Hand-over note: AC servo motor for feed-axis modules

The customer builds ready-assembled feed axes for one large machine tool maker, and reopens prices with them every year. They want a second source for the AC servo motor on each axis, 20,000 a year. The aim is EUR 115 ex works with plugs, then three per cent less each year.

**Rating:** 1.2 kW; 4 N m continuous, 12 N m peak; 3,000 rpm, with short runs to 3,300.

**Drive (stays as it is):** 220 V three-phase, 5 A continuous, 15 A peak. It reads a 5 V incremental encoder with 2,500 lines and commutation signals.

**Mounting (fixed by their castings and couplings):**
- 110 mm square flange, pilot 95 h7 and 5 mm high, four M8 bolts on a 130 mm circle.
- Shaft 19 h6, reaching 55 mm from the mounting face, with a 6 x 6 x 40 key and an M6 thread in its end.

**Cables (already in the machines):** threaded military-style connectors, shell 22, four pins for power and earth, fifteen for the encoder. We supply right-angle plugs.

**Shaft load:** 600 N across at mid-key together with 180 N along, either way. Bearings must last 10,000 hours at that load and 3,000 rpm.

**Room, plugs included:** 220 mm behind the mounting face, 200 mm above the shaft's axis. Mass up to 7 kg, since fitters lift it in by hand.

**Surroundings:** coolant mist, up to 40 °C, IP65. All exposed metal must be earthed through the power plug.

**Service:** fitters must be able to change the encoder with the motor still on the machine.

Our own shop machines, grinds, winds, paints and assembles. Within reach are foundries, forges, die casters, extruders, press shops, sheet metal and welding firms, plastics and rubber moulders, sintering, gear cutting, plating, circuit boards and the usual catalogue houses.

---

## What the drive and the shaft demand

The drive fixes the winding before anything else. 4 N m from 5 A needs 0.8 N m/A, and at that constant 15 A gives the 12 N m peak. The voltage must still leave room at 3,300 rpm.

The shaft load acts 32.5 mm ahead of the mounting face. With bearing centres 13 and 135 mm behind it, the front bearing carries 600 x 167.5 / 122 = 824 N and the rear one 224 N. Thrust comes on top, so one bearing must hold the shaft both ways.

## Fitting 4 N m into a 110 mm square

The flange sets the frame. A 100 mm stator leaves 5 mm of housing at the flats. With a 61.6 mm bore and a 60 mm stack, 4 N m is a shear of 4 / (2π x 0.0308² x 0.06) = 11 kPa in the air gap, modest for surface magnets.

A distributed winding would make smooth torque, but its end turns cross several slots and cost length and copper. I wind single teeth. Nine teeth with eight poles have a better winding factor, but each phase then sits on one side and pulls the rotor sideways. Twelve teeth and eight poles spread each phase's four coils evenly. Their cogging repeats every 15 degrees, so the two magnet rings are staggered by half that, 7.5 degrees.

Each tooth gets 36 turns of 0.9 mm wire. I estimate 53 V per 1,000 rpm, or 175 V at 3,300 rpm, which leaves 45 V for resistance and inductance. Thirty turns would need 4 / (0.8 x 30/36) = 6 A, more than the drive gives. Forty-five would take 219 of the 220 V.

Copper fills only a third of the slot, because a needle needs a free lane between the coils. A stator of separate teeth would hold more copper but adds joining work to every motor; the price rules it out. The wire carries 5 / 0.636 = 7.9 A/mm², and the twelve coils lose 12 x 0.16 x 5² = 48 W when cold.

## Where two large sockets go

Each socket flange is 40 mm square. Both in line on the encoder cover would lengthen it by about 40 mm, to 229 mm behind the mounting face, over the limit. So the encoder socket sits on the cover and the power socket on the housing, 60.5 mm ahead of it.

The housing has no room for solder cups under its wall, so the power socket stands on a hollow pedestal 30 mm high. That also stores the slack needed to lift the socket for soldering.

## Frame: one extrusion, four castings

A die-cast housing 123 mm long would lose 2.1 mm a side to one degree of draft, all to be bored out again. A 6063 extrusion brings its grooves at no extra cost and is sawn to length. Both its 101 mm registers and the stator seat are bored in one chucking.

Flange, rear shield, cover and pedestal are A380 die castings. At 20,000 a year the dies cost little per motor, while milling them from plate would not meet the price. They need draft, even walls and 0.5 mm of stock on most machined faces.

The stator is 0.16 mm larger than its seat and goes in with the housing at 160 °C. At 90 °C aluminium outgrows steel by about 0.08 mm, so half the grip remains. The smallest sheets in the widest seat keep none. A cone-point screw therefore bites a notch in the rim; 12 N m puts 240 N on it.

## Shaft and bearings

The front bearing is a 6204, clamped by a retainer plate. Thrust plus 108 N of preload gives 288 N along, so the equivalent load is 0.56 x 824 + 1.8 x 288 = 980 N. With a rating of 12.7 kN that is (12,700 / 980)³ = 2,180 million turns, or 12,000 hours. A lighter 6004 stays under 7,000.

The rear 6203 floats against a wave washer: 83 N/mm x 1.3 mm = 108 N. When the frame runs 60 K warm it outgrows the shaft by some 0.09 mm, which changes the preload by only 7 N.

The C45 shaft has its sharpest notch at the 19 mm circlip groove. Bending there is 34 MPa and torsion 9 MPa, together 37; a notch factor of three makes 112 MPa, against about 250 in fatigue.

## Magnets that stay on

Sixteen arc magnets are glued to a 53 mm core and wrapped in 0.3 mm of aramid. At 3,300 rpm their pull puts about 6 MPa in the band. The air gap is 0.5 mm. Stator and rotor sheets fall from the same strip, the rotor's out of the stator's bore, so the core takes no steel of its own.

## Insulation and 24 wire ends

Folded polyester film lines each slot, and a folded wedge closes it and parts the phases. Two equal moulded frames cover the core's ends. A ring-shaped circuit board joins all 24 coil ends in one soldering step; sleeved hand joints would cost too much labour.

Three phase leads run from the board through a grommet that grips each one. Their free lengths inside are 39, 24 and 32 mm, at least 25 mm too short to touch the shaft.

## An encoder that can be changed

The encoder is bought, with its own bearings. Bolted rigidly, it would fight the shaft's run-out. A slotted spring plate lets it follow but stops it turning. Its hub sits on a 1:10 taper. With the cover off and the harness unplugged, the fitter removes the M4 hub screw and two aligning screws, then jacks the hub off with an M6. Slots allow 15 degrees each way for alignment.

## Keeping coolant out and earth connected

O-rings seal the three spigots, a lip seal the shaft, and bonded washers the retainer screws. Rubber under the pedestal and sockets is squeezed by a fifth, from 1.5 to 1.2 mm. The pedestal and power socket clamp metal to metal, so those joints don't relax with the rubber; the pedestal's also carries earth. Toothed washers earth the socket shells through their paint.

## Order of assembly

The wound and varnished stator is shrunk in from the rear. The rotor, already carrying both bearings and the flange, enters from the front. Leads, pedestal and power socket follow, then the rear shield and shaft seal, the encoder and its wired cover, and last the key, labels and plugs.

## Check against the brief

- **Torque, speed, current:** 4 and 12 N m at 5 and 15 A by calculation; to be tested, with the temperature at 40 °C. 4 N m at 3,000 rpm is 1.26 kW; the inductive drop at 3,300 rpm is still to be worked out. I expect about 105 W of loss.
- **Encoder and drive signals:** met, 2,500 lines with commutation tracks on 5 V.
- **Mounting and connectors:** met: 110 mm square, pilot 95 h7 x 5, slots on the 130 mm circle, shaft 19 h6 x 55 with key and M6; shell 22, 4 and 15 pins.
- **Bearing life:** met, about 12,000 hours at the front, the worse end, against 10,000.
- **Length:** met. The cover ends at 189 mm; the encoder plug's cable clamp reaches about 196, of 220 allowed.
- **Height:** met, 177 of 200 mm above the axis.
- **Mass:** met, 6.15 of 7 kg with plugs.
- **IP65:** to be tested.
- **Earthing:** bare joint faces and toothed washers provide the path; its resistance is to be tested.
- **Encoder change on the machine:** met; with its plug off, the cover clears the encoder at 218.3 of the 220 mm.
- **Price:** not costed; EUR 115, then three per cent less a year, is open until parts are quoted and work is timed. Die castings, one extrusion, shared strip, needle winding and the connection board serve it.

Some weak spots remain. The stator's grip when hot depends on its tolerances; before release the sheets' size band must rise or narrow until the worst pair grips at 90 °C. All fifteen encoder pins are taken, so there is no winding temperature sensor; the customer must say whether the drive protects the winding. Changing the power socket needs a soldering iron. Folding 24 films per motor is slow without an automatic folder.

design.py (build123d, millimetres) builds the pieces and their assembly, and ends with product, the parts list, where each made piece names the folder of its shop programs. Its other words: bodies: what moves as one, the first standing still; joins: how the copies of a body hold; joints: a tree, each at 0 in the pose drawn; after: joints that move first; flexible: thin and springy; order: each copy with the way it comes from, and how far; show: about six seconds of the product at work; stands: false if it is held, hung or bolted down; mounted: what a wall, door or bench holds; along: threaded on before the wire is fixed; in_place: wound, tied or threaded where it sits; yearly: how many are made in a year; spec: the ratings, loads, sizes and flows of such a product; drives: what moves each axis; harnesses: wires and cables with their ends, holds and runs, cut to length; tolerances: datums, sizes and fits that matter, by piece. Part 1 of 2:

FILE: design.py
"""AC servo motor, 110 mm flange: 1.2 kW, 4 N m, 3000 rpm, 12 teeth, 8 poles, 2500-line encoder."""
from math import cos, radians, sin, tan

from build123d import *


# Pieces round the shaft are built with Z along it toward the rear and Y up.
# A size that ends in _AT is a station: the distance behind the mounting face.

# ---- Frame
FRAME = 110
AXIS_HEIGHT = FRAME / 2
FLANGE_T, HOUSING_L, SHIELD_T, COVER_L = 12, 123, 13, 41
SHIELD_AT = FLANGE_T + HOUSING_L
COVER_AT = SHIELD_AT + SHIELD_T
STOCK = 0.5  # on the machined faces of die castings
DRAFT, CORE_DRAFT = 1, 3
LEAD_IN = 0.5
CLEAR = {3: 3.4, 4: 4.5, 5: 5.5}
PITCH = {2: 0.4, 3: 0.5, 4: 0.7, 5: 0.8, 6: 1}
TIE_SPOT = (29, 48)  # four M5 at each end, in a pinwheel
TIE_THREAD, TIE_DRILL = 13, 17
REGISTER_D, REGISTER_L = 101, 6  # H7
SPIGOT_L, SPIGOT_PLAY = 5, 0.04
CORD, GLAND_W, GLAND_DEPTH, GLAND_FROM = 1.5, 2.15, 1.2, 1.2  # O-rings, squeezed a fifth
RIB_W = 3
BALL = 0.29  # a bearing ball, as a part of outside less bore

# ---- Front flange: pilot 95 h7, four 9 mm slots over the 130 mm bolt circle
PILOT_D, PILOT_H = 94.98, 5
RECESS_D, RECESS_AT = 78, -4
CORNER_CLIP, CORNER_R = 5, 4
MOUNT_W, MOUNT_IN, MOUNT_OUT = 9, 63.5, 67
NOTCH_W, NOTCH_AT = 10, 6.5
POCKET_IN, POCKET_OUT, POCKET_ANGLE, POCKET_R, POCKET_AT = 23.5, 32.5, 42, 2, 2
RETAINER_CIRCLE, RETAINER_SINK, RETAINER_HEAD_AT = 64, 8.5, 0.5
BONDED_SEAL = (4.5, 7, 1)  # under each retainer screw's head
RETAINER_SINK_AT = RETAINER_HEAD_AT + BONDED_SEAL[2]
SEAL_D, SEAL_W, SEAL_AT, SEAL_NOTCHES = 42, 7, -3.5, 6
LIP_D = 40  # between seal and bearing
FRONT_BEARING, FRONT_BEARING_AT = (20, 28.6, 47, 14), 6  # 6204
RETAINER_AT = FRONT_BEARING_AT + FRONT_BEARING[3]
HUB_END = RETAINER_AT - 0.2  # the outer ring stands proud by this, and the retainer nips it with 1.5 N m on its screws
RETAINER_D, RETAINER_BORE, RETAINER_T = 76, 40, 4

# ---- Housing
LUG, BARREL_R = 36, 54
SIDE_GROOVES = [(12.5, 2, 1.8), (16.5, 2, 2.2), (21, 2.5, 2.5), (25.8, 2.6, 2.2), (31, 3, 2)]  # place, width, depth
TOP_GROOVES = [(22.5, 2, 2), (27, 2.2, 2), (31.5, 2.2, 2)]
RELIEF_GROOVES = [(44, 2.6, 1.4), (49.5, 2.6, 1.4)]
RAW_BORE, FREE_BORE = 99, 100.4
LEAD_HOLE_D, LEAD_HOLE_AT = 10, 117
GRIP_D, GRIP_CIRCLE = 2.2, 4.6  # the grommet's three holes, tight on the 2.3 phase leads
EARTH_X, EARTH_AT, STATOR_SCREW_AT = -4.5, 106, 94.5

# ---- Rear shield and encoder cover
REAR_BEARING, REAR_BEARING_AT = (17, 24.4, 40, 12), 129  # 6203
BOSS_H, SEAT_FLOOR, SEAT_PLAY, SHIELD_BORE = 8, 8, 0.02, 18
WAVE_D, WAVE_BORE, WAVE_T, WAVES, WAVE_FREE = 39, 32, 0.5, 3, 3.3  # 83 N/mm: 108 N of preload in the gap of 2
TIE_SINK, TIE_SINK_DEPTH = 9.5, 6
COVER_D, COVER_WALL, COVER_REGISTER, COVER_EDGE = 90, 3, 84, 3
COVER_CIRCLE, EAR_R, EAR_T = 102, 5, 5
COVER_THREAD, COVER_DRILL = 8.5, 10
PAD_W, PAD_TOP = 42.5, 56
SMALL_THREAD, SMALL_DRILL, PAD_THREAD, PAD_DRILL = 7.5, 9.5, 8, 10  # blind M3 holes

# ---- Stator
SHEET_T, SHEETS, STACK_AT = 0.5, 120, 39
STACK_L = SHEET_T * SHEETS
STACK_END = STACK_AT + STACK_L
TEETH, TOOTH_W = 12, 9
STATOR_SEAT, STATOR_D, STATOR_BORE = 100, 100.16, 61.6  # shrunk into an H7 seat at 160 C
STATOR_BAND = [-0.05, 0.05]
STATOR_NOTCH_W, STATOR_NOTCH_R = 3.4, 48.4
STATOR_SCREW_L, POINT_D = 6, 1  # its 90 degree point goes in after the stator, and bites both edges of the notch
POINT_R = STATOR_SEAT / 2 - (STATOR_NOTCH_W - POINT_D) / 2
SLOT_MOUTH, SLOT_NECK, SLOT_SHOULDER, SLOT_BOTTOM, SLOT_R = 3, 32, 33.6, 44.6, 0.75
PEG_CIRCLE, PEG_D, PEG_HOLE, PEG_H = 93.6, 1.9, 2.2, 2.5
FILM_T, LINER_LIP = 0.25, 3  # liners and wedges are folded from oriented polyester film, class B
WEDGE_W, WEDGE_WING, WEDGE_R, WEDGE_PLAY = 2.6, 3.3, 0.5, 0.2
LINER_OVER = 2  # past each end of the core: 2.5 of creepage from wire to iron
LINER_L = STACK_L + 2 * LINER_OVER
FORMER_T, FORMER_WALL, FORMER_H, FORMER_OVER, FORMER_R = 3.6, 2, 10, FILM_T + 0.05, 1.1
HORN_W = 10.4  # the wedges pass between the horns
FORMER_STEP, FORMER_PLAY = LINER_OVER + 0.3, 0.2  # room for the liners' ends
# 36 turns: three full layers and a short one where the slot is wide. A lane of 2.8 stays free behind each mouth for the 2 mm needle
WIRE_D, WIRE_PITCH, LAYERS, LAYER_TURNS, TOP_TURNS, COIL_IN = 0.9, 0.98, 3, 10, 6, 34.1
COIL_ENDS = [(43.3, side * 5.6) for side in (-1, 1)]  # start and finish
BOARD_D, BOARD_BORE, BOARD_T, COIL_HOLE, LEAD_PAD_HOLE, BOARD_PEG_HOLE = 99, 54, 1.6, 1.1, 1.6, 2.3
BOARD_AT = STACK_END + FORMER_H
LANES, FIRST_COIL = (39.5, 35, 30.5), 2  # radii of the U, V and W tracks; the tooth where U begins

# ---- Rotor
POLES, STAGGER = 8, 7.5
CORE_D, CORE_BORE, SPACER_W, SPACER_H, SPACER_R = 53, 25, 1, 0.8, 0.25
MAGNET_T, MAGNET_EDGE, MAGNET_ANGLE, GLUE = 3.5, 1.2, 42, 0.03
BAND_T = 0.3
RING_D, RING_T, RING_HOLES, RING_HOLE_D, RING_CIRCLE = 56, 3, 12, 4, 42

# ---- Shaft: end 19 h6 with a DIN 6885 key and an M6 centre thread
SHAFT_D, TIP_AT, STEP_AT, TIP_CHAMFER = 18.99, -55, -7, 1
KEY_W, KEY_L, KEY_FROM_TIP, KEYWAY_DEPTH, KEY_ANGLE = 6, 40, 2.5, 3.5, 15
KEYWAY_W = KEY_W - 0.02  # P9
KEY_AT = TIP_AT + KEY_FROM_TIP + KEY_L / 2
TIP_THREAD, TIP_DRILL = 22, 26
JOURNAL_OVER, CORE_SEAT = 0.01, 25.04  # k6 journals and the core's straight-knurled seat
COLLAR_D, NECK_D, TAIL_D = 27, 22, 14
CLIP_T, CLIP_GROOVE_D, CLIP_GROOVE_W = 1.2, 19, 1.3  # DIN 471
TAPER_D, TAPER_AT, TAPER_L = 9.2, 151, 11  # 1:10
TAIL_AT = TAPER_AT + TAPER_L
TAIL_THREAD, TAIL_DRILL = 10, 13
CENTRE_ANGLE, TIP_CENTRE, TAIL_CENTRE = 60, 7, 5.5  # seats for the lathe's and the grinder's centres, outside the threads

# ---- Encoder
PLATE_AT, PLATE_T, PLATE_D, PLATE_BORE = COVER_AT + SPIGOT_L, 0.3, 72, 16
PLATE_CIRCLE, PLATE_SWING, TAB_W, TAB_NECK, EYE_D = 60, 30, 24, 6, 6.5
ARM_X, ARM_W, ARM_L, ARM_GAP, ARM_R = 23, 1.5, 13.5, 1.5, 0.6  # 240 N/mm across the shaft, 1500 N m/rad about it
ENCODER_AT = PLATE_AT + PLATE_T
ENCODER_D, ENCODER_L, ENCODER_CIRCLE, ENCODER_FOOT = 48, 18, 34, 1
HUB_D, HUB_L, HUB_SINK, HUB_SEAT = 15, 18.5, 8, 14.5  # hub and screw end below the board, out of the wires' reach
HUB_TAPER_L, JACK_D = TAIL_AT - ENCODER_AT + 1, 6  # the M4 passes this thread; an M6 in its place jacks the hub off the taper
HEADER_W, HEADER_H, HEADER_MOUTH = 22, 4.4, 19

# ---- Connectors: trade copies of MIL-DTL-5015 shell 22 (holes 31.75 square, thread 1 3/8-18 UNEF), with their own flange and inserts
SOCKET_W, SOCKET_T, SOCKET_HOLES, SOCKET_H = 40, 3, 31.75, 20
SHELL_THREAD, SHELL_PITCH, SHELL_BORE = 34.9, 1.41, 29
SOCKET_TAIL_D, SOCKET_TAIL_L, CUP_L = 26, 5, 4
POWER_PINS = [(-4.5, -4.5), (-4.5, 4.5), (4.5, 4.5), (4.5, -4.5)]
SIGNAL_PINS = [(4 * (k - (n - 1) / 2), y) for n, y in ((3, -6), (4, -2), (5, 2), (3, 6)) for k in range(n)]
GASKET_W, GASKET_T, GASKET_HOLE = 41, 1.5, 3.2
GASKET_GAP = 1.2  # squeezed a fifth: down to the pedestal's land and stops, and under the encoder socket by 0.4 N m on the screws
PEDESTAL_W, PEDESTAL_H, PEDESTAL_R, PEDESTAL_EDGE, WINDOW_W, POST_R = 41.5, 28.8, 3, 0.6, 35, 5
LAND_W, LAND_R, LAND_PLAY = 34, 10, 0.3  # the land passes the gasket and earths the pedestal on bare metal
FLOOR_T, FLOOR_OPENING, FLOOR_SPOT = 4, (19, 31), (13.2, 6)  # four M4 inside hold the pedestal down
STOP_D, STOP_HOLE, STOP_THREAD, STOP_DRILL = 5.6, 5.9, 9.5, 11.5  # four bare stops carry the power socket
POST_CORE, STOP_CORE = 14, 7  # depths of the die's pins under and in each stop
STOP_TOP = PEDESTAL_H + GASKET_GAP
POWER_AT, SIGNAL_AT = 108, COVER_AT + COVER_L / 2
POWER_HEIGHT = FRAME + STOP_TOP
SIGNAL_HEIGHT = AXIS_HEIGHT + PAD_TOP + GASKET_GAP
PLUG_UP, ELBOW_UP, ELBOW_RISE, ELBOW_D, ELBOW_BEND = 18.5, 40.5, 32, 26, 6
LOCK_SCREW_UP, LOCK_SCREW_OUT = 21, 14.5
BACK_THREAD, CLAMP_THREAD = 28.6, 25.4
CLAMP_OUT, CLAMP_L, SADDLE_W, SADDLE_SPAN, SADDLE_FACE, CLAMP_LUG = 21.5, 24, 9, 29, 8, 9
SIGNAL_SWING, SIGNAL_ROLL = -11, 36
CAP_D, CAP_H, CAP_TILT, CAP_PLACE, TETHER_W, TETHER_OUT = 37, 16, 55, (-50, 1, -38), 7, 26.5
WASHER_T = {3: 0.5, 4: 0.8}
SEMS_T, LUG_T = 1.3, 0.8
SOCKET_SCREW_L, SLOT_SCREW_L = 12, 8

# ---- Labels
LABEL_T, LABEL_R = 0.2, 1
WARNING_LABEL, WARNING_AT = (54, 19), 72.5
RATING_PLATE, RATING_AT = (32, 44), 47

BASE = (Align.CENTER, Align.CENTER, Align.MIN)
TOP = (Align.CENTER, Align.CENTER, Align.MAX)


def polar(r, angle):
    return (r * cos(radians(angle)), r * sin(radians(angle)))


def turned(point, angle):
    c, s = polar(1, angle)
    return (point[0] * c - point[1] * s, point[0] * s + point[1] * c)


def circle_of(d, count, first=0):
    return [polar(d / 2, first + 360 * k / count) for k in range(count)]


TIE_SPOTS = [turned(TIE_SPOT, 90 * k) for k in range(4)]
RETAINER_SPOTS = circle_of(RETAINER_CIRCLE, 3, 60)
COVER_SPOTS = circle_of(COVER_CIRCLE, 4, 30)
PLATE_SPOTS = circle_of(PLATE_CIRCLE, 2)
ENCODER_SPOTS = circle_of(ENCODER_CIRCLE, 2, 90)
PEG_SPOTS = circle_of(PEG_CIRCLE, 3)
LEAD_PADS = [polar(r, 360 * (FIRST_COIL + k) / TEETH - 7) for k, r in enumerate(LANES)]
SOCKET_SPOTS = [turned((SOCKET_HOLES / 2, SOCKET_HOLES / 2), 90 * k) for k in range(4)]
FLOOR_SPOTS = [(sx * FLOOR_SPOT[0], sy * FLOOR_SPOT[1]) for sx, sy in ((1, 1), (-1, 1), (-1, -1), (1, -1))]
GRIP_SPOTS = circle_of(GRIP_CIRCLE, 3, -30)[::-1]


# ---------------------------------------------------------------- sketches and cutters

def outline(corners, plane=Plane.XY):
    """A closed sketch through (x, y) or (x, y, corner radius)."""
    with BuildSketch(plane) as sketch:
        with BuildLine():
            Polyline([c[:2] for c in corners], close=True)
        make_face()
        for radius in sorted({c[2] for c in corners if len(c) > 2}):
            spots = [Vector(c[:2]) for c in corners if c[2:] == (radius,)]
            fillet([v for v in sketch.vertices() if any((Vector(v) - s).length < 1e-4 for s in spots)], radius)
    return sketch.sketch


def half_section(corners):
    """The (radius, z) section of a round piece."""
    return outline(corners, Plane.XZ)


def drafted(sketch, plane, height, angle):
    """A sketch on the plane, drawn along its normal and narrowing by the draft angle."""
    with BuildPart() as prism:
        extrude(plane * sketch, height, dir=plane.z_dir)
        draft([f for f in prism.faces() if abs(f.normal_at().dot(plane.z_dir)) < 0.5], plane, angle)
    return prism.part


def tapped_hole(d, thread, drill):
    """What tap and drill take out under z = 0."""
    core = (d - PITCH[d]) / 2
    with BuildPart() as hole:
        revolve(half_section([(0, 0), (d / 2, 0), (d / 2, -thread), (core, -thread), (core, -drill),
                              (0, -drill - core * tan(radians(20)))]), Axis.Z)
    return hole.part


def spigot(register, face, way):
    """Corners of a spigot with its O-ring groove, from its root to its tip."""
    r, root = (register - SPIGOT_PLAY) / 2, register / 2 - GLAND_DEPTH
    steps = [(r, 0), (r, GLAND_FROM), (root, GLAND_FROM), (root, GLAND_FROM + GLAND_W), (r, GLAND_FROM + GLAND_W),
             (r, SPIGOT_L - LEAD_IN), (r - LEAD_IN, SPIGOT_L)]
    return [(x, face + way * z) for x, z in steps]


def window_corners(w, h, post_r=POST_R):
    """The lead window under a socket, which passes between four screw posts."""
    post = SOCKET_HOLES / 2 - post_r
    quarter = [(w / 2, post, 1.5), (post, post, min(post_r, h / 2 - post - 1.6)), (post, h / 2, 1.5)]
    return [(sx * x, sy * y, r) for sx, sy in ((1, 1), (-1, 1), (-1, -1), (1, -1)) for x, y, r in quarter[::sx * sy]]


def knurl(d, z, count=64):
    return outline([polar(d / 2 - 0.4 * (k % 2), 180 * k / count) for k in range(2 * count)], Plane.XY.offset(z))


# ---------------------------------------------------------------- frame

# Pockets that core out the corners of both shields; the housing's end faces cover them
LUG_WEDGE = [(5, 52.5), (21.5, 46.9), (21.5, 52.5)]
LUG_WEDGES = [LUG_WEDGE, [(-x, y) for x, y in LUG_WEDGE[::-1]]]
FLANGE_CORING = [*LUG_WEDGES, [(-24, 45.5), (-24, 52.5), (-34.5, 52.5), (-34.5, 39.5)]]
FLANGE_SLIT = [(-31.9, 40.7), (-33.6, 42.4), (-42.4, 33.6), (-40.7, 31.9)]
SHIELD_CORING = [*LUG_WEDGES, [(-22.5, 52.5), (-33.5, 52.5), (-33.5, 41)]]


def coring(pockets, plane, depth):
    """The die's blades for these pockets, in all four corners."""
    blades = [drafted(outline([(x, y * plane.y_dir.Y, 1.1) for x, y in pocket]), plane, depth, 2) for pocket in pockets]
    blades = [blade.fillet(0.55, blade.faces().sort_by(Axis(plane.origin, plane.z_dir))[-1].edges()) for blade in blades]
    return [blade.rotate(Axis.Z, 90 * k) for blade in blades for k in range(4)]


def front_flange_casting():
    back, front = FLANGE_T + STOCK, RECESS_AT - STOCK
    pilot, rim, hub = -PILOT_H - STOCK, back + SPIGOT_L, HUB_END + STOCK
    edge, clip = FRAME / 2, FRAME / 2 - CORNER_CLIP
    square = [(*turned(p, 90 * k), CORNER_R) for k in range(4) for p in ((edge, clip), (clip, edge))]
    with BuildPart() as casting:
        add(drafted(outline(square), -Plane.XY.offset(back), FLANGE_T + 2 * STOCK, DRAFT))
        Cylinder(50, 4 * FLANGE_T, mode=Mode.SUBTRACT)
        # Pilot, spigot, hollow back and bearing hub
        revolve(half_section([
            (20.6, front), (38.4, front, 0.6), (38.5, pilot), (47.9, pilot), (48.1, -STOCK, 0.8), (51.1, -STOCK), (51.1, back),
            (50.9, rim), (47.5, rim), (47.1, 4.5, 2), (43.5, -0.5, 1.5), (36.3, -0.5, 1.5), (36, 5.5, 1.5), (28.3, 5.5, 1.5),
            (27.6, hub), (23.2, hub), (22.7, 6.5, 1), (19.6, 6.5), (19.4, 3), (20.3, 3, 0.6)]), Axis.Z)
        # Six ribs, and three screw bosses webbed to the hub
        with BuildSketch(Plane.XY.offset(-1)):
            with PolarLocations(37, 6, 30):
                Rectangle(22, RIB_W + 1)
        extrude(amount=FLANGE_T, taper=CORE_DRAFT)
        with BuildSketch(Plane.XY.offset(-1)):
            with Locations(RETAINER_SPOTS):
                Circle(5.6)
        extrude(amount=hub + 1, taper=2)
        with BuildSketch(Plane.XY.offset(-1)):
            with PolarLocations(28.5, 3, 60):
                Rectangle(7, 9.5)
        extrude(amount=hub + 1, taper=2)
        # Cored corners, webs and holes
        add(coring(FLANGE_CORING, -Plane.XY.offset(back), 9.5), mode=Mode.SUBTRACT)
        add(coring([FLANGE_SLIT], -Plane.XY.offset(back), 7), mode=Mode.SUBTRACT)
        with Locations([(-x, y, -STOCK) for x, y in RETAINER_SPOTS]):
            Cone(2.4, 2.8, 7.5, align=BASE, mode=Mode.SUBTRACT)
        with Locations([(x, y, hub) for x, y in RETAINER_SPOTS]):
            Cone(1.4, 2, 14, align=TOP, mode=Mode.SUBTRACT)
        with Locations([(x, y, back) for x, y in TIE_SPOTS]):
            Cone(2.2, 2.5, 4.5, align=TOP, mode=Mode.SUBTRACT)
        # Six curved pockets
        with BuildSketch(Plane.XY.offset(front)) as pockets:
            Circle(POCKET_OUT)
            Circle(POCKET_IN, mode=Mode.SUBTRACT)
            web = (60 - POCKET_ANGLE) / 2
            with PolarLocations(0, 6):
                Polygon(polar(10, -web), polar(40, -web), polar(40, web), polar(10, web), align=None, mode=Mode.SUBTRACT)
            fillet(pockets.vertices(), POCKET_R)
        extrude(amount=POCKET_AT - front, taper=CORE_DRAFT, mode=Mode.SUBTRACT)
        fillet(casting.faces().filter_by(Plane.XY).filter_by_position(Axis.Z, POCKET_AT - 0.01, POCKET_AT + 0.01).edges(), 1)
        # Mounting slots, and the notches of the four flange screws
        with BuildSketch(Plane.XY.offset(-STOCK)):
            with PolarLocations((MOUNT_IN + MOUNT_OUT) / 2, 4, 45):
                SlotCenterToCenter(MOUNT_OUT - MOUNT_IN, MOUNT_W + 0.7)
        extrude(amount=back + STOCK, taper=1.5, mode=Mode.SUBTRACT)
        with BuildSketch(Plane.XY.offset(-STOCK)):
            with PolarLocations(0, 4), Locations((TIE_SPOT[0], TIE_SPOT[1] + 6)):
                SlotCenterToCenter(12, NOTCH_W + 0.2, rotation=90)
        extrude(amount=NOTCH_AT + STOCK, taper=CORE_DRAFT, mode=Mode.SUBTRACT)
        # Cored leads of the retainer screws' counterbores
        with BuildSketch(Plane.XY.offset(front)):
            with Locations(RETAINER_SPOTS):
                Circle(RETAINER_SINK / 2 - 0.3)
        extrude(amount=RETAINER_SINK_AT - RECESS_AT, taper=CORE_DRAFT, mode=Mode.SUBTRACT)
    return casting.part


# Turned faces, as (radius, z) from the outside in
FLANGE_FRONT = [(80, 0), (PILOT_D / 2, 0), (PILOT_D / 2, LEAD_IN - PILOT_H), (PILOT_D / 2 - LEAD_IN, -PILOT_H)]
FLANGE_SEAL_BORE = [(RECESS_D / 2, -PILOT_H), (RECESS_D / 2, RECESS_AT), (SEAL_D / 2 + LEAD_IN, RECESS_AT),
                    (SEAL_D / 2, RECESS_AT + LEAD_IN), (SEAL_D / 2, SEAL_AT + SEAL_W), (LIP_D / 2, SEAL_AT + SEAL_W)]
FLANGE_SEAT = [(FRONT_BEARING[2] / 2 + LEAD_IN, HUB_END), (FRONT_BEARING[2] / 2, HUB_END - LEAD_IN),
               (FRONT_BEARING[2] / 2, FRONT_BEARING_AT), (LIP_D / 2, FRONT_BEARING_AT)]


def make_front_flange():
    casting = front_flange_casting()
    back = [(42, HUB_END), (42, FLANGE_T + SPIGOT_L), *spigot(REGISTER_D, FLANGE_T, 1)[::-1], (80, FLANGE_T)]
    with BuildPart() as flange:
        add(casting)
        revolve(half_section(FLANGE_FRONT + FLANGE_SEAL_BORE + FLANGE_SEAT[::-1] + back), Axis.Z, mode=Mode.INTERSECT)
        with Locations([(x, y, RETAINER_SINK_AT) for x, y in RETAINER_SPOTS]):
            Cylinder(RETAINER_SINK / 2, 2 * PILOT_H, align=TOP, mode=Mode.SUBTRACT)
            Cylinder(CLEAR[4] / 2, RETAINER_AT, align=BASE, mode=Mode.SUBTRACT)
        with Locations(TIE_SPOTS):
            Hole(CLEAR[5] / 2)
    return flange.part


def frame_section():
    """The square with relieved corners that housing and rear shield share."""
    with BuildSketch() as section:
        RectangleRounded(FRAME, 2 * LUG, 1)
        RectangleRounded(2 * LUG, FRAME, 1)
        Circle(BARREL_R)
        fillet([v for v in section.vertices() if abs(Vector(v).length - BARREL_R) < 0.01], 1)
    return section.sketch


def housing_section():
    plain = frame_section()
    with BuildSketch() as section:
        add(plain)
        for place, width, depth in SIDE_GROOVES:
            with GridLocations(FRAME, 2 * place, 2, 2):
                RectangleRounded(2 * depth, width, 0.7, mode=Mode.SUBTRACT)
        for place, width, depth in TOP_GROOVES:
            with GridLocations(2 * place, FRAME, 2, 2):
                RectangleRounded(width, 2 * depth, 0.7, mode=Mode.SUBTRACT)
        for place, width, depth in RELIEF_GROOVES:
            with PolarLocations(place, 4), Locations((0, LUG), (0, -LUG)):
                RectangleRounded(width, 2 * depth, 0.7, mode=Mode.SUBTRACT)
        Circle(RAW_BORE / 2, mode=Mode.SUBTRACT)
    return section.sketch


# Both bores are cut from the rear in one chucking; the stator stops on a shoulder
HOUSING_FRONT_BORE = [(RAW_BORE / 2 - 0.5, FLANGE_T + REGISTER_L), (REGISTER_D / 2, FLANGE_T + REGISTER_L),
                      (REGISTER_D / 2, FLANGE_T + 1), (REGISTER_D / 2 + LEAD_IN, FLANGE_T)]
HOUSING_REAR_BORE = [(REGISTER_D / 2 + LEAD_IN, SHIELD_AT), (REGISTER_D / 2, SHIELD_AT - 1), (REGISTER_D / 2, SHIELD_AT - REGISTER_L),
                     (FREE_BORE / 2, SHIELD_AT - REGISTER_L - 1), (FREE_BORE / 2, STACK_END + 2), (STATOR_SEAT / 2, STACK_END + 1),
                     (STATOR_SEAT / 2, STACK_AT), (RAW_BORE / 2 - 0.5, STACK_AT)]
TOP_SPOTS = [*((x, POWER_AT + z) for x, z in FLOOR_SPOTS), (-EARTH_X, EARTH_AT), (0, STATOR_SCREW_AT)]


def make_housing():
    section, tie_hole = housing_section(), tapped_hole(5, TIE_THREAD, TIE_DRILL)
    with BuildPart() as housing:
        extrude(Plane.XY.offset(FLANGE_T) * section, HOUSING_L)
        for bore in (HOUSING_FRONT_BORE, HOUSING_REAR_BORE):
            revolve(half_section([(0, bore[0][1]), *bore, (0, bore[-1][1])]), Axis.Z, mode=Mode.SUBTRACT)
        with Locations([Location((x, y, z), (flip, 0, 0)) for x, y in TIE_SPOTS for z, flip in ((FLANGE_T, 180), (SHIELD_AT, 0))]):
            add(tie_hole, mode=Mode.SUBTRACT)
        # Inside the pedestal's gasket: lead hole, and the M4 of pedestal, earth lug and stator screw
        with BuildSketch(Plane.XZ.offset(-FRAME / 2)):
            with Locations((0, LEAD_HOLE_AT)):
                Circle(LEAD_HOLE_D / 2)
            with Locations(TOP_SPOTS):
                Circle(4 / 2)
        extrude(amount=12, mode=Mode.SUBTRACT)
    return housing.part


def rear_shield_casting():
    back, boss, rim = SHIELD_T + STOCK, -BOSS_H - STOCK, -SPIGOT_L - STOCK
    seat, floor, section = SEAT_FLOOR - STOCK, SHIELD_T - 4, frame_section()
    with BuildPart() as casting:
        add(drafted(section, Plane.XY.offset(-STOCK), SHIELD_T + 2 * STOCK, DRAFT))
        Cylinder(50, 4 * SHIELD_T, mode=Mode.SUBTRACT)
        # Bearing boss, hollow inside and both spigots
        revolve(half_section([
            (8.3, seat), (19.1, seat, 1), (19.7, boss), (24, boss), (24.8, floor, 1.5), (47, floor, 1.5), (47.5, rim), (50.9, rim),
            (51.1, -STOCK), (51.1, back), (42.6, back, 0.8), (42.4, back + SPIGOT_L), (38.3, back + SPIGOT_L), (38, SHIELD_T, 1),
            (8.6, SHIELD_T)]), Axis.Z)
        # Six ribs, and the two posts of the encoder's spring plate
        with BuildSketch(Plane.XY.offset(floor + 1)):
            with PolarLocations(35.5, 6):
                Rectangle(26, RIB_W + 1)
        extrude(amount=-10, taper=CORE_DRAFT)
        with Locations([(x, y, floor + 1) for x, y in PLATE_SPOTS]):
            Cone(3.8, 3.5, back + SPIGOT_L - floor - 1, align=BASE)
            Cone(3, 3.3, 4, align=TOP)
        # Cored corners, holes and counterbores
        add(coring(SHIELD_CORING, Plane.XY.offset(-STOCK), 9.5), mode=Mode.SUBTRACT)
        with Locations([(x, y, -STOCK) for x, y in TIE_SPOTS]):
            Cone(2.5, 2.1, 6.5, align=BASE, mode=Mode.SUBTRACT)
        with BuildSketch(Plane.XY.offset(back)):
            with Locations(TIE_SPOTS):
                Circle(TIE_SINK / 2 - 0.3)
        extrude(amount=-TIE_SINK_DEPTH, taper=CORE_DRAFT, mode=Mode.SUBTRACT)
    return casting.part


REAR_SEAT_R = (REAR_BEARING[2] + SEAT_PLAY) / 2
SHIELD_SEAT = [(REAR_SEAT_R + LEAD_IN, -BOSS_H), (REAR_SEAT_R, LEAD_IN - BOSS_H), (REAR_SEAT_R, SEAT_FLOOR),
               (SHIELD_BORE / 2, SEAT_FLOOR), (SHIELD_BORE / 2, SHIELD_T + SPIGOT_L)]


def make_rear_shield():
    casting = rear_shield_casting()
    cover_hole, plate_hole = tapped_hole(4, COVER_THREAD, COVER_DRILL), tapped_hole(3, SMALL_THREAD, SMALL_DRILL)
    with BuildPart() as shield:
        add(casting)
        revolve(half_section([*SHIELD_SEAT, *spigot(COVER_REGISTER, SHIELD_T, 1)[::-1], (80, SHIELD_T), (80, 0),
                              *spigot(REGISTER_D, 0, -1), (35, -SPIGOT_L), (35, -BOSS_H)]), Axis.Z, mode=Mode.INTERSECT)
        with Locations([(x, y, SHIELD_T) for x, y in TIE_SPOTS]):
            CounterBoreHole(CLEAR[5] / 2, TIE_SINK / 2, TIE_SINK_DEPTH)
        with Locations([(x, y, SHIELD_T) for x, y in COVER_SPOTS]):
            add(cover_hole, mode=Mode.SUBTRACT)
        with Locations([(x, y, SHIELD_T + SPIGOT_L) for x, y in PLATE_SPOTS]):
            add(plate_hole, mode=Mode.SUBTRACT)
    return shield.part


def cover_room():
    """The inside of the encoder cover."""
    mouth = COVER_REGISTER / 2 - STOCK
    with BuildPart() as room:
        revolve(half_section([(0, -STOCK), (mouth, -STOCK), (mouth - 1, COVER_L - COVER_WALL, 1.5), (0, COVER_L - COVER_WALL)]), Axis.Z)
    return room.part


def cover_window():
    """The way from the socket pad into the cover."""
    pad = Plane((0, PAD_TOP + STOCK, COVER_L / 2), x_dir=(1, 0, 0), z_dir=(0, -1, 0))
    with BuildPart() as window:
        add(drafted(outline(window_corners(WINDOW_W, WINDOW_W - 1.5, 3)), pad, 24, 1.5))
        Cylinder(COVER_D / 2, REGISTER_L + 1, align=BASE, mode=Mode.SUBTRACT)
    return window.part


def encoder_cover_casting():
    room, window = cover_room(), cover_window()
    with BuildPart() as casting:
        with BuildSketch(Plane.XY.offset(-STOCK)) as shape:
            Circle(COVER_D / 2)
            Rectangle(PAD_W, PAD_TOP + 10, align=(Align.CENTER, Align.MIN))
            fillet([v for v in shape.vertices() if 10 < v.Y < PAD_TOP], 1)
        extrude(amount=COVER_L + STOCK, taper=DRAFT)
        fillet(casting.faces().sort_by(Axis.Z)[-1].edges(), COVER_EDGE)
        split(bisect_by=Plane.XZ.offset(-PAD_TOP - STOCK))
        with BuildSketch(Plane.XY.offset(-STOCK)):  # four ears
            with PolarLocations(COVER_CIRCLE / 2 - 5, 4, 30):
                SlotCenterToCenter(10, 2 * EAR_R)
        extrude(amount=EAR_T + STOCK, taper=2)
        add([room, window], mode=Mode.SUBTRACT)
    return casting.part


COVER_BORE = [(COVER_REGISTER / 2 + LEAD_IN, 0), (COVER_REGISTER / 2, 1), (COVER_REGISTER / 2, SPIGOT_L + 0.3),
              (COVER_REGISTER / 2 - 1, REGISTER_L)]


def make_encoder_cover():
    casting, socket_hole = encoder_cover_casting(), tapped_hole(3, PAD_THREAD, PAD_DRILL)
    with BuildPart() as cover:
        add(casting)
        split(bisect_by=Plane.XY)
        split(bisect_by=Plane.XZ.offset(-PAD_TOP))
        revolve(half_section([(0, 0), *COVER_BORE, (0, REGISTER_L)]), Axis.Z, mode=Mode.SUBTRACT)
        with Locations([(x, y, EAR_T) for x, y in COVER_SPOTS]):
            Hole(CLEAR[4] / 2, EAR_T)
        with Locations([Location((x, PAD_TOP, COVER_L / 2 + z), (-90, 0, 0)) for x, z in SOCKET_SPOTS]):
            add(socket_hole, mode=Mode.SUBTRACT)
    return cover.part


def pedestal_casting():
    rim, top = Plane.XY.offset(GASKET_GAP - STOCK), Plane.XY.offset(PEDESTAL_H)
    room = drafted(outline(window_corners(WINDOW_W + 1, WINDOW_W + 1)), -top, PEDESTAL_H - FLOOR_T, 1.5)
    room = room.fillet(PEDESTAL_EDGE, room.faces().sort_by(Axis.Z)[0].edges())
    with BuildPart() as casting:
        with BuildSketch(rim):
            RectangleRounded(PEDESTAL_W + 0.5, PEDESTAL_W + 0.5, PEDESTAL_R)
        extrude(amount=PEDESTAL_H - GASKET_GAP + STOCK, taper=DRAFT)
        fillet(casting.faces().sort_by(Axis.Z)[-1].edges(), PEDESTAL_EDGE)
        # Room for the leads' slack, and a floor that is open over grommet, earth lug and stator screw
        add(room, mode=Mode.SUBTRACT)
        with BuildSketch(rim):
            RectangleRounded(LAND_W + 2 * STOCK, LAND_W + 2 * STOCK, LAND_R + STOCK)
        extrude(amount=-GASKET_GAP, taper=CORE_DRAFT)
        with BuildSketch(Plane.XY.offset(FLOOR_T)):
            RectangleRounded(*FLOOR_OPENING, PEDESTAL_R)
        extrude(amount=-FLOOR_T - STOCK, taper=CORE_DRAFT, mode=Mode.SUBTRACT)
        with Locations([(x, y, -STOCK) for x, y in FLOOR_SPOTS]):
            Cone(CLEAR[4] / 2, CLEAR[4] / 2 + 0.2, FLOOR_T + STOCK, align=BASE, mode=Mode.SUBTRACT)
        # The socket's stops, on posts that carry the gasket all round them and are cored from both ends
        with Locations([(x, y, PEDESTAL_H) for x, y in SOCKET_SPOTS]):
            Cone(STOP_D / 2, STOP_D / 2 - 0.1, GASKET_GAP + STOCK, align=BASE)
        with Locations([(x, y, GASKET_GAP - STOCK) for x, y in SOCKET_SPOTS]):
            Cone(1.9, 1.3, POST_CORE, align=BASE, mode=Mode.SUBTRACT)
        with Locations([(x, y, STOP_TOP + STOCK) for x, y in SOCKET_SPOTS]):
            Cone(0.8, 1.2, STOP_CORE, align=TOP, mode=Mode.SUBTRACT)
    return casting.part


def make_pedestal():
    casting, socket_hole = pedestal_casting(), tapped_hole(3, STOP_THREAD, STOP_DRILL)
    with BuildPart() as pedestal:
        with Locations((0, 0, GASKET_GAP)):
            Box(2 * PEDESTAL_W, 2 * PEDESTAL_W, STOP_TOP - GASKET_GAP, align=BASE)
        with BuildSketch():
            RectangleRounded(LAND_W, LAND_W, LAND_R)
        extrude(amount=GASKET_GAP)
        add(casting, mode=Mode.INTERSECT)
        with Locations([(x, y, STOP_TOP) for x, y in SOCKET_SPOTS]):
            add(socket_hole, mode=Mode.SUBTRACT)
    return pedestal.part


LAND_WINDOW = (LAND_W + 2 * LAND_PLAY, LAND_W + 2 * LAND_PLAY, LAND_R + LAND_PLAY)


def make_pedestal_gasket():
    with BuildPart() as gasket:
        with BuildSketch():
            RectangleRounded(GASKET_W, GASKET_W, PEDESTAL_R)
            RectangleRounded(*LAND_WINDOW, mode=Mode.SUBTRACT)
        extrude(amount=GASKET_T)
    return gasket.part


def make_socket_gasket():
    with BuildPart() as gasket:
        with BuildSketch():
            RectangleRounded(GASKET_W, GASKET_W, PEDESTAL_R)
            with Locations(SOCKET_SPOTS):
                Circle(GASKET_HOLE / 2, mode=Mode.SUBTRACT)
        extrude(amount=GASKET_T)
        extrude(outline(window_corners(WINDOW_W, WINDOW_W)), GASKET_T, both=True, mode=Mode.SUBTRACT)
    return gasket.part


def make_bearing_retainer():
    with BuildPart() as retainer:
        Cylinder(RETAINER_D / 2, RETAINER_T, align=BASE)
        Hole(RETAINER_BORE / 2)
        with Locations(RETAINER_SPOTS):
            Hole(4 / 2)
    return retainer.part


def make_spring_plate():
    """A stiff middle hangs on the two tabs by four arms that give along X, and carries the encoder's two eyes by four that give along Y."""
    with BuildPart() as plate:
        with BuildSketch() as shape:
            Circle(PLATE_D / 2)
            Rectangle(PLATE_D + 2, TAB_W, mode=Mode.INTERSECT)
            Rectangle(2 * (ARM_X + ARM_GAP) + ARM_W, PLATE_D, mode=Mode.SUBTRACT)
            Rectangle(PLATE_CIRCLE, TAB_NECK)
            Rectangle(2 * ARM_X + ARM_W, ENCODER_CIRCLE + ARM_W)
            with GridLocations(2 * ARM_X - ARM_W - ARM_GAP, 0, 2, 1):
                Rectangle(ARM_GAP, ENCODER_CIRCLE - ARM_W, mode=Mode.SUBTRACT)
            window = (EYE_D - ARM_W) / 2 + ARM_GAP
            with GridLocations(0, ENCODER_CIRCLE - ARM_W - window, 1, 2):
                Rectangle(EYE_D + 2 * ARM_L, window, mode=Mode.SUBTRACT)
            with Locations(ENCODER_SPOTS):
                Circle(EYE_D / 2)
            fillet([v for v in shape.vertices() if abs(v.Y) > 1], ARM_R)
            Circle(PLATE_BORE / 2, mode=Mode.SUBTRACT)
            with Locations(ENCODER_SPOTS):
                Circle(CLEAR[3] / 2, mode=Mode.SUBTRACT)
            for side in (0, 180):
                with BuildLine(mode=Mode.PRIVATE):
                    arc = CenterArc((0, 0), PLATE_CIRCLE / 2, side - PLATE_SWING / 2, PLATE_SWING)
                SlotArc(arc, CLEAR[3], mode=Mode.SUBTRACT)
        extrude(amount=PLATE_T)
    return plate.part


def label(size):
    with BuildPart() as film:
        with BuildSketch():
            RectangleRounded(*size, LABEL_R)
        extrude(amount=LABEL_T)
    return film.part


def make_warning_label():
    return label(WARNING_LABEL)


def make_rating_plate():
    return label(RATING_PLATE)


# ---------------------------------------------------------------- stator

HALF_SLOT = 180 / TEETH


def slot_half_width(along, tooth=TOOTH_W):
    return along * tan(radians(HALF_SLOT)) - tooth / 2 / cos(radians(HALF_SLOT))


def slot_corners():
    """One slot, lying along X."""
    side = [(STATOR_BORE / 2 - 1, SLOT_MOUTH / 2), (SLOT_NECK, SLOT_MOUTH / 2),
            (SLOT_SHOULDER, slot_half_width(SLOT_SHOULDER), SLOT_R), (SLOT_BOTTOM, slot_half_width(SLOT_BOTTOM), SLOT_R)]
    return [(x, -y, *r) for x, y, *r in side] + side[::-1]


def notch_corners():
    """The stator screw's notch in the rim, behind the top tooth."""
    half, out = STATOR_NOTCH_W / 2, STATOR_D / 2 + 0.5
    return [(-half, STATOR_NOTCH_R, 0.25), (half, STATOR_NOTCH_R, 0.25), (half, out), (-half, out)]


def make_stator_lamination():
    slot, notch = outline(slot_corners()), outline(notch_corners())
    with BuildPart() as sheet:
        with BuildSketch():
            Circle(STATOR_D / 2)
            Circle(STATOR_BORE / 2, mode=Mode.SUBTRACT)
            with PolarLocations(0, TEETH, HALF_SLOT):
                add(slot, mode=Mode.SUBTRACT)
            with Locations(PEG_SPOTS):
                Circle(PEG_HOLE / 2, mode=Mode.SUBTRACT)
            add(notch, mode=Mode.SUBTRACT)
        extrude(amount=SHEET_T)
    return sheet.part


def liner_line():
    """The liner's outer face, which lies on the slot's walls, from lip to lip."""
    corners = [Vector(c[:2]) for c in slot_corners()[1:-1]]
    corners[0] = corners[1] + (corners[0] - corners[1]).normalized() * LINER_LIP
    corners[-1] = corners[-2] + (corners[-1] - corners[-2]).normalized() * LINER_LIP
    return corners


def wedge_line():
    """The wedge's face toward the rotor, from wing to wing; the wings lie on the liner's lips."""
    shoulder, lip = liner_line()[-2:]
    slope = (shoulder - lip).normalized()
    seat, leg = lip + Vector(slope.Y, -slope.X) * FILM_T, WEDGE_W / 2 - FILM_T
    side = [*(seat + slope * ((y - seat.Y) / slope.Y) for y in (WEDGE_WING, leg)), Vector(SLOT_BOTTOM - 2 * FILM_T - WEDGE_PLAY, leg)]
    return side + [Vector(corner.X, -corner.Y) for corner in side[::-1]]


def folded_film(line, radius):
    """Film that lies to the left of a line with rounded corners."""
    with BuildPart() as film:
        with BuildSketch():
            with BuildLine():
                FilletPolyline(line, radius=radius)
                offset(amount=FILM_T, side=Side.LEFT)
            make_face()
        extrude(amount=LINER_L, dir=(0, 0, 1))
    return film.part


def make_slot_liner():
    return folded_film(liner_line(), SLOT_R)


def make_slot_wedge():
    """Pushed into the needle's lane after winding: its ridge parts the two phases, and its wings shut the slot."""
    return folded_film(wedge_line(), WEDGE_R)


def make_insulating_frame():
    """Covers one end of the core: a rim that carries the board, and on each tooth a horn and a saddle that laps the liners."""
    half, rim, horn = TOOTH_W / 2 + FORMER_OVER, PEG_CIRCLE / 2, SLOT_NECK + 1
    foot = TOOTH_W / 2 - FORMER_PLAY
    side = [(foot - 0.05, 0), (foot, FORMER_STEP), (half, FORMER_STEP), (half - 0.05, FORMER_T, FORMER_R)]
    saddle = outline(side + [(-y, *rest) for y, *rest in side[::-1]], Plane.YZ.offset(horn))
    with BuildPart() as frame:
        revolve(half_section([(rim - 1.25, 0), (rim + 1.25, 0), (rim + 1.3, FORMER_STEP), (rim + 1.1, FORMER_H), (rim - 1.1, FORMER_H),
                              (rim - 1.3, FORMER_STEP)]), Axis.Z)
        for tooth in range(TEETH):
            extrude(saddle.rotate(Axis.Z, 360 * tooth / TEETH), rim - horn, dir=(*polar(1, 360 * tooth / TEETH), 0))
        with BuildSketch(Plane.XY.offset(FORMER_STEP)):
            with PolarLocations(horn, TEETH):
                RectangleRounded(FORMER_WALL, HORN_W, 0.6)
        extrude(amount=FORMER_H - FORMER_STEP - 2, taper=DRAFT)
        with Locations([(x, y, -PEG_H) for x, y in PEG_SPOTS]):
            Cylinder(PEG_D / 2, FORMER_H + 2 * PEG_H, align=BASE)
        ends = frame.edges().group_by(Axis.Z)
        chamfer(ends[0] + ends[-1], 0.3)
    return frame.part


def make_coil():  # its 36 turns are drawn as one body
    """Stepped layers round a tooth that lies along X; both ends rise through the board."""
    inner, high, half = TOOTH_W / 2 + FORMER_OVER, STACK_L / 2 + FORMER_T, WIRE_PITCH / 2
    outer, last, step = inner + LAYERS * WIRE_PITCH, COIL_IN + LAYER_TURNS * WIRE_PITCH, 2 * (LAYER_TURNS - TOP_TURNS) - 1
    with BuildPart() as coil:
        with BuildSketch(Plane.YZ.offset(COIL_IN), mode=Mode.PRIVATE) as tooth:
            RectangleRounded(2 * inner, 2 * high, FORMER_R)
        turns = [(COIL_IN + k * half, outer - half / 2 * (1 - k % 2)) for k in range(step)]
        turns += [(COIL_IN + k * half, outer + WIRE_PITCH - half / 2 * (k % 2)) for k in range(step, 2 * LAYER_TURNS)]
        sweep(outline([(last, outer - half), (last, inner), (COIL_IN, inner), *turns]), tooth.sketch.wire())
        with Locations([(x, y, high) for x, y in COIL_ENDS]):
            Cylinder(WIRE_D / 2, FORMER_H - FORMER_T + BOARD_T + 1, align=BASE)
    return coil.part


def make_connection_board():
    with BuildPart() as board:
        with BuildSketch():
            Circle(BOARD_D / 2)
            Circle(BOARD_BORE / 2, mode=Mode.SUBTRACT)
            with Locations(PEG_SPOTS):
                Circle(BOARD_PEG_HOLE / 2, mode=Mode.SUBTRACT)
            with PolarLocations(0, TEETH), Locations(COIL_ENDS):
                Circle(COIL_HOLE / 2, mode=Mode.SUBTRACT)
            with Locations(LEAD_PADS):
                Circle(LEAD_PAD_HOLE / 2, mode=Mode.SUBTRACT)
        extrude(amount=BOARD_T)
    return board.part


# ---------------------------------------------------------------- rotor

FRONT_JOURNAL, REAR_JOURNAL = FRONT_BEARING[0] + JOURNAL_OVER, REAR_BEARING[0] + JOURNAL_OVER
RING_AT = STACK_AT - RING_T
SEAT_END, JOURNAL_END = STACK_END + RING_T + 1, REAR_BEARING_AT + REAR_BEARING[3]
# (radius, station) from each end to the collar
SHAFT_FRONT = [(SHAFT_D / 2 - TIP_CHAMFER, TIP_AT), (SHAFT_D / 2, TIP_AT + TIP_CHAMFER), (SHAFT_D / 2, STEP_AT - 1),
               (FRONT_JOURNAL / 2, STEP_AT), (FRONT_JOURNAL / 2, RETAINER_AT), (COLLAR_D / 2 - LEAD_IN, RETAINER_AT),
               (COLLAR_D / 2, RETAINER_AT + LEAD_IN), (COLLAR_D / 2, RING_AT)]
SHAFT_REAR = [((TAPER_D - TAPER_L / 10) / 2, TAIL_AT), (TAPER_D / 2, TAPER_AT), (TAIL_D / 2 - LEAD_IN, TAPER_AT),
              (TAIL_D / 2, TAPER_AT - LEAD_IN), (TAIL_D / 2, JOURNAL_END + 1), (REAR_JOURNAL / 2 - LEAD_IN, JOURNAL_END + 1),
              (REAR_JOURNAL / 2, JOURNAL_END), (REAR_JOURNAL / 2, REAR_BEARING_AT), (NECK_D / 2 - LEAD_IN, REAR_BEARING_AT),
              (NECK_D / 2, REAR_BEARING_AT - LEAD_IN), (NECK_D / 2, SEAT_END + 2), (CORE_SEAT / 2 - LEAD_IN, SEAT_END + 2),
              (CORE_SEAT / 2, SEAT_END), (CORE_SEAT / 2, RING_AT)]


def centre_depth(d):
    return d / 2 / tan(radians(CENTRE_ANGLE / 2))


def make_shaft():
    tip_hole, tail_hole = tapped_hole(6, TIP_THREAD, TIP_DRILL), tapped_hole(4, TAIL_THREAD, TAIL_DRILL)
    groove = ring(CLIP_GROOVE_D, COLLAR_D, CLIP_GROOVE_W)
    with BuildPart() as shaft:
        revolve(half_section([(0, TIP_AT + centre_depth(TIP_CENTRE)), (TIP_CENTRE / 2, TIP_AT), *SHAFT_FRONT, *SHAFT_REAR[::-1],
                              (TAIL_CENTRE / 2, TAIL_AT), (0, TAIL_AT - centre_depth(TAIL_CENTRE))]), Axis.Z)
        with Locations((0, 0, FRONT_BEARING_AT - CLIP_GROOVE_W)):
            add(groove, mode=Mode.SUBTRACT)
        with BuildSketch(Plane.YZ.offset(SHAFT_D / 2 - KEYWAY_DEPTH)):
            with Locations((0, KEY_AT)):
                SlotOverall(KEY_L, KEYWAY_W, rotation=90)
        extrude(amount=KEY_W, mode=Mode.SUBTRACT)
        with Locations(Location((0, 0, TIP_AT), (180, 0, 0))):
            add(tip_hole, mode=Mode.SUBTRACT)
        with Locations((0, 0, TAIL_AT)):
            add(tail_hole, mode=Mode.SUBTRACT)
    return shaft.part


def make_rotor_lamination():
    with BuildPart() as sheet:
        with BuildSketch():
            Circle(CORE_D / 2)
            with PolarLocations(CORE_D / 2, POLES, 180 / POLES):
                RectangleRounded(2 * SPACER_H, SPACER_W, SPACER_R)
            Circle(CORE_BORE / 2, mode=Mode.SUBTRACT)
        extrude(amount=SHEET_T)
    return sheet.part


def make_balance_ring():
    with BuildPart() as disc:
        Cylinder(RING_D / 2, RING_T, align=BASE)
        Hole(CORE_BORE / 2)
        with PolarLocations(RING_CIRCLE / 2, RING_HOLES):
            Hole(RING_HOLE_D / 2)
    return disc.part


# ---------------------------------------------------------------- bought parts

def ring(bore, outside, width):
    with BuildPart() as part:
        Cylinder(outside / 2, width, align=BASE)
        Hole(bore / 2)
    return part.part


def make_inner_ring(bore, shoulder, outside, width):
    with BuildPart() as inner:
        add(ring(bore, shoulder, width))
        with Locations((0, 0, width / 2)):
            Torus((bore + outside) / 4, BALL * (outside - bore) / 2 + 0.02, mode=Mode.SUBTRACT)
    return inner.part


def make_outer_ring(bore, shoulder, outside, width):  # shields and balls are drawn as part of it
    with BuildPart() as outer:
        add(ring(shoulder + 0.5, outside, width))
        with Locations((0, 0, width / 2)):
            Cylinder((bore + outside - shoulder) / 2, 0.7 * width, mode=Mode.SUBTRACT)
            Torus((bore + outside) / 4, BALL * (outside - bore) / 2)
    return outer.part


def make_magnet():
    r, half = CORE_D / 2, MAGNET_ANGLE / 2
    with BuildPart() as magnet:
        with BuildSketch():
            with BuildLine():
                back = ThreePointArc(polar(r + GLUE, -half), (r + GLUE, 0), polar(r + GLUE, half))
                crown = ThreePointArc(polar(r + MAGNET_EDGE, -half), (r + MAGNET_T, 0), polar(r + MAGNET_EDGE, half))
                Line(back @ 0, crown @ 0)
                Line(back @ 1, crown @ 1)
            make_face()
        extrude(amount=STACK_L / 2, dir=(0, 0, 1))
    return magnet.part


def make_key():
    with BuildPart() as key:
        with BuildSketch():
            SlotOverall(KEY_L, KEY_W)
        extrude(amount=KEY_W)
        chamfer(key.faces().filter_by(Plane.XY).edges(), 0.3)
    return key.part


def make_cap_screw(d, length):
    head, key = {3: (5.5, 2.5), 4: (7, 3), 5: (8.5, 4)}[d]
    with BuildPart() as screw:
        Cylinder(head / 2, d, align=BASE)
        Cylinder(d / 2, length, align=TOP)
        ends = screw.edges().filter_by(GeomType.CIRCLE).sort_by(Axis.Z)
        chamfer([ends[0], ends[-1]], d / 10)
        with BuildSketch(Plane.XY.offset(d)):
            RegularPolygon(key / 2, 6, major_radius=False)
        extrude(amount=-0.55 * d, mode=Mode.SUBTRACT)
    return screw.part


def make_pan_screw(d, length):
    head, high = {2: (4, 1.6), 3: (5.6, 2.4), 4: (8, 3.1)}[d]
    with BuildPart() as screw:
        Cylinder(head / 2, high, align=BASE)
        fillet(screw.edges().sort_by(Axis.Z)[-1], 0.5 * high)
        Cylinder(d / 2, length, align=TOP)
        chamfer(screw.edges().sort_by(Axis.Z)[0], d / 10)
        with BuildSketch(Plane.XY.offset(high)):
            Rectangle(0.55 * head, 0.13 * head)
            Rectangle(0.13 * head, 0.55 * head)
        extrude(amount=-0.6 * high, mode=Mode.SUBTRACT)
    return screw.part


def make_sems_screw(length):
    """An M3 pan head screw with two captive washers, as squeezed; z = 0 is under the washers."""
    bare = make_pan_screw(3, length)
    with BuildPart() as screw:
        Cylinder(7 / 2, WASHER_T[3], align=BASE)
        Cylinder(5.2 / 2, SEMS_T, align=BASE)
        with Locations((0, 0, SEMS_T)):
            add(bare)
    return screw.part


POINT_L = (4 - POINT_D) / 2


def make_stator_screw():  # z = 0 is the tip of its point
    with BuildPart() as screw:
        Cylinder(4 / 2, STATOR_SCREW_L, align=BASE)
        chamfer(screw.edges().sort_by(Axis.Z)[0], POINT_L)
        chamfer(screw.edges().sort_by(Axis.Z)[-1], 0.2)
        with BuildSketch(Plane.XY.offset(STATOR_SCREW_L)):
            RegularPolygon(1, 6, major_radius=False)
        extrude(amount=-2.5, mode=Mode.SUBTRACT)
    return screw.part


def make_earth_lock_washer():  # as squeezed
    return ring(4.3, 8, WASHER_T[4])

def make_sealing_washer():  # its rubber lip is left out
    return ring(*BONDED_SEAL)


def make_rotor_band():
    return ring(CORE_D + 2 * MAGNET_T, CORE_D + 2 * (MAGNET_T + BAND_T), STACK_L)


def make_o_ring(bore):
    with BuildPart() as cord:
        Torus((bore + CORD) / 2, CORD / 2)
    return cord.part


def make_shaft_seal():
    r, lip = SEAL_D / 2, FRONT_BEARING[0] / 2 - 0.1
    with BuildPart() as seal:
        revolve(half_section([(lip + 0.2, 0), (12.5, 0), (13, 0.7), (17, 0.7), (17.5, 0), (r - 0.5, 0), (r + 0.04, 0.5), (r + 0.04, SEAL_W - 0.5),
                              (r - 0.3, SEAL_W), (r - 2, SEAL_W), (r - 2, 2.5), (13, 2.5), (12.5, 6), (11, 6), (lip, 5), (lip, 4.5), (11, 2),
                              (lip + 0.2, 0.7)]), Axis.Z)
        with BuildSketch():
            with PolarLocations(16.5, SEAL_NOTCHES, 50):
                RectangleRounded(3.5, 1.5, 0.4)
        extrude(amount=1.2, mode=Mode.SUBTRACT)
    return seal.part


def make_circlip():
    with BuildPart() as clip:
        with BuildSketch():
            with Locations((-0.5, 0)):
                Circle(CLIP_GROOVE_D / 2 + 2.1)
            with Locations((11.2, 2.8), (11.2, -2.8)):
                Circle(2.1)
                Circle(1, mode=Mode.SUBTRACT)
            Circle(CLIP_GROOVE_D / 2, mode=Mode.SUBTRACT)
            Rectangle(20, 1.6, align=(Align.MIN, Align.CENTER), mode=Mode.SUBTRACT)
        extrude(amount=CLIP_T)
    return clip.part


def make_wave_washer():  # as fitted, its crests a tenth into bearing and shield
    rise = SHIELD_AT + SEAT_FLOOR - JOURNAL_END - WAVE_T
    rims = [Edge.make_spline([(*polar(d / 2, a), rise / 2 + (rise / 2 + 0.1) * cos(radians(WAVES * a))) for a in range(0, 360, 10)],
                             periodic=True, parameters=list(range(0, 370, 10))) for d in (WAVE_BORE, WAVE_D)]
    with BuildPart() as washer:
        add(Solid.extrude(Face.make_surface_from_curves(*rims), (0, 0, WAVE_T)))
    return washer.part


def make_grommet():
    r = LEAD_HOLE_D / 2
    with BuildPart() as grommet:
        revolve(half_section([(0, 1), (r + 1, 1, 0.5), (r + 1, 0), (r, 0), (r, -5.1), (r + 0.7, -5.2), (r, -6.5), (0, -6.5)]), Axis.Z)
        with Locations(GRIP_SPOTS):
            Hole(GRIP_D / 2)
    return grommet.part


def make_encoder_body():  # two feet keep it clear of the spring plate's arms
    r, bore = ENCODER_D / 2, HUB_D / 2 + 0.05
    with BuildPart() as body:
        revolve(half_section([(bore, ENCODER_FOOT), (r - 3, ENCODER_FOOT), (r - 3, 3), (r, 4), (r, ENCODER_L), (r - 2.5, ENCODER_L),
                              (r - 2.5, ENCODER_L - 4), (bore, ENCODER_L - 4)]), Axis.Z)
        with Locations(ENCODER_SPOTS):
            Cylinder(EYE_D / 2, ENCODER_FOOT, align=BASE)
            Cylinder(3 / 2, SMALL_THREAD, align=BASE, mode=Mode.SUBTRACT)
    return body.part


def make_encoder_hub():
    mouth = TAPER_D - (ENCODER_AT - TAPER_AT) / 10
    with BuildPart() as hub:
        Cylinder(HUB_D / 2, HUB_L, align=BASE)
        Cone(mouth / 2, (mouth - HUB_TAPER_L / 10) / 2, HUB_TAPER_L, align=BASE, mode=Mode.SUBTRACT)
        with Locations((0, 0, HUB_L)):
            CounterBoreHole(JACK_D / 2, HUB_SINK / 2, HUB_L - HUB_SEAT)
    return hub.part


def make_encoder_disc():
    return ring(HUB_D, ENCODER_D - 7, 1)


def make_encoder_board():
    with BuildPart() as board:
        Cylinder(ENCODER_D / 2 - 0.5, BOARD_T, align=BASE)
        Hole(HUB_D / 2 + 1)
        with Locations((0, 15, BOARD_T), (0, -15, BOARD_T)):  # line drivers
            Box(10, 4, 1.6, align=BASE)
        with Locations((-15, 0, BOARD_T)):  # comparators
            Box(7, 7, 1.4, align=BASE)
        with Locations((0, 0, BOARD_T)), PolarLocations(20.5, 8, 120, 140):
            Box(2, 1.3, 0.8, align=BASE)
        with Locations((HEADER_MOUTH, 0, BOARD_T)):  # keyed side-entry header
            Box(5, HEADER_W, HEADER_H, align=(Align.MAX, Align.CENTER, Align.MIN))
    return board.part


def make_socket(pins, pin_d):
    crest, root, top = SHELL_THREAD / 2, SHELL_THREAD / 2 - 0.8, SOCKET_T + SOCKET_H
    thread = [(crest if k % 2 else root, SOCKET_T + 4 + k * SHELL_PITCH / 2) for k in range(23)]
    with BuildPart() as socket:
        with BuildSketch():
            RectangleRounded(SOCKET_W, SOCKET_W, PEDESTAL_R)
            with Locations(SOCKET_SPOTS):
                Circle(CLEAR[3] / 2, mode=Mode.SUBTRACT)
        extrude(amount=SOCKET_T)
        revolve(half_section([(SHELL_BORE / 2, SOCKET_T), (root, SOCKET_T), *thread, (root, top), (SHELL_BORE / 2, top)]), Axis.Z)
        Cylinder(SOCKET_TAIL_D / 2, SOCKET_TAIL_L, align=TOP)  # insert
        with Locations([(x, y, -SOCKET_TAIL_L - CUP_L) for x, y in pins]):
            Cylinder(pin_d / 2, SOCKET_TAIL_L + CUP_L + top - 3, align=BASE)
        with Locations((0, SHELL_BORE / 2, SOCKET_T)):
            Box(2, 2, SOCKET_H, align=BASE)
    return socket.part


def make_plug(pins, pin_d):  # its ring and the elbow's turn freely, but are drawn fast
    """Barrel and knurled coupling ring; z = 0 is the ring's lower edge."""
    barrel, nose = SHELL_BORE / 2 - 0.1, -8
    with BuildPart() as plug:
        extrude(knurl(39.4, 4.5), 6.5, dir=(0, 0, 1))
        Hole(SHELL_THREAD / 2 + 0.5)
        revolve(half_section([(0, nose), (barrel, nose), (barrel, 14), (SHELL_THREAD / 2, 14), (SHELL_THREAD / 2, 0), (19.1, 0, 0.6),
                              (19.1, 17, 0.6), (16.5, 19), (BACK_THREAD / 2, 19), (BACK_THREAD / 2, 32), (11, 32), (11, 20), (0, 20)]), Axis.Z)
        with Locations([(x, y, nose) for x, y in pins]):
            Cylinder(pin_d / 2 + 0.02, 16, align=BASE, mode=Mode.SUBTRACT)
        with Locations((0, SHELL_BORE / 2, nose)):
            Box(2.4, 2.4, 20, align=BASE, mode=Mode.SUBTRACT)
        with Locations((0, 0, 15.5)), PolarLocations(19.5, 3, -55):  # notches for a locking wire
            Box(5, 5, 4, align=BASE, mode=Mode.SUBTRACT)
    return plug.part


def elbow_pipe(r, start, end):
    """A round bar that rises from start and turns sharply toward -X, as far as end."""
    knee = ELBOW_RISE - ELBOW_BEND
    with BuildPart() as pipe:
        with BuildSketch(Plane.XY.offset(knee)):
            Circle(r)
            split(bisect_by=Plane.YZ.offset(-ELBOW_BEND))
        revolve(axis=Axis((-ELBOW_BEND, 0, knee), (0, -1, 0)), revolution_arc=90)
        with Locations((0, 0, start)):
            Cylinder(r, knee - start, align=BASE)
        with Locations(Location((-ELBOW_BEND, 0, ELBOW_RISE), (0, -90, 0))):
            Cylinder(r, end - ELBOW_BEND, align=BASE)
    return pipe.part
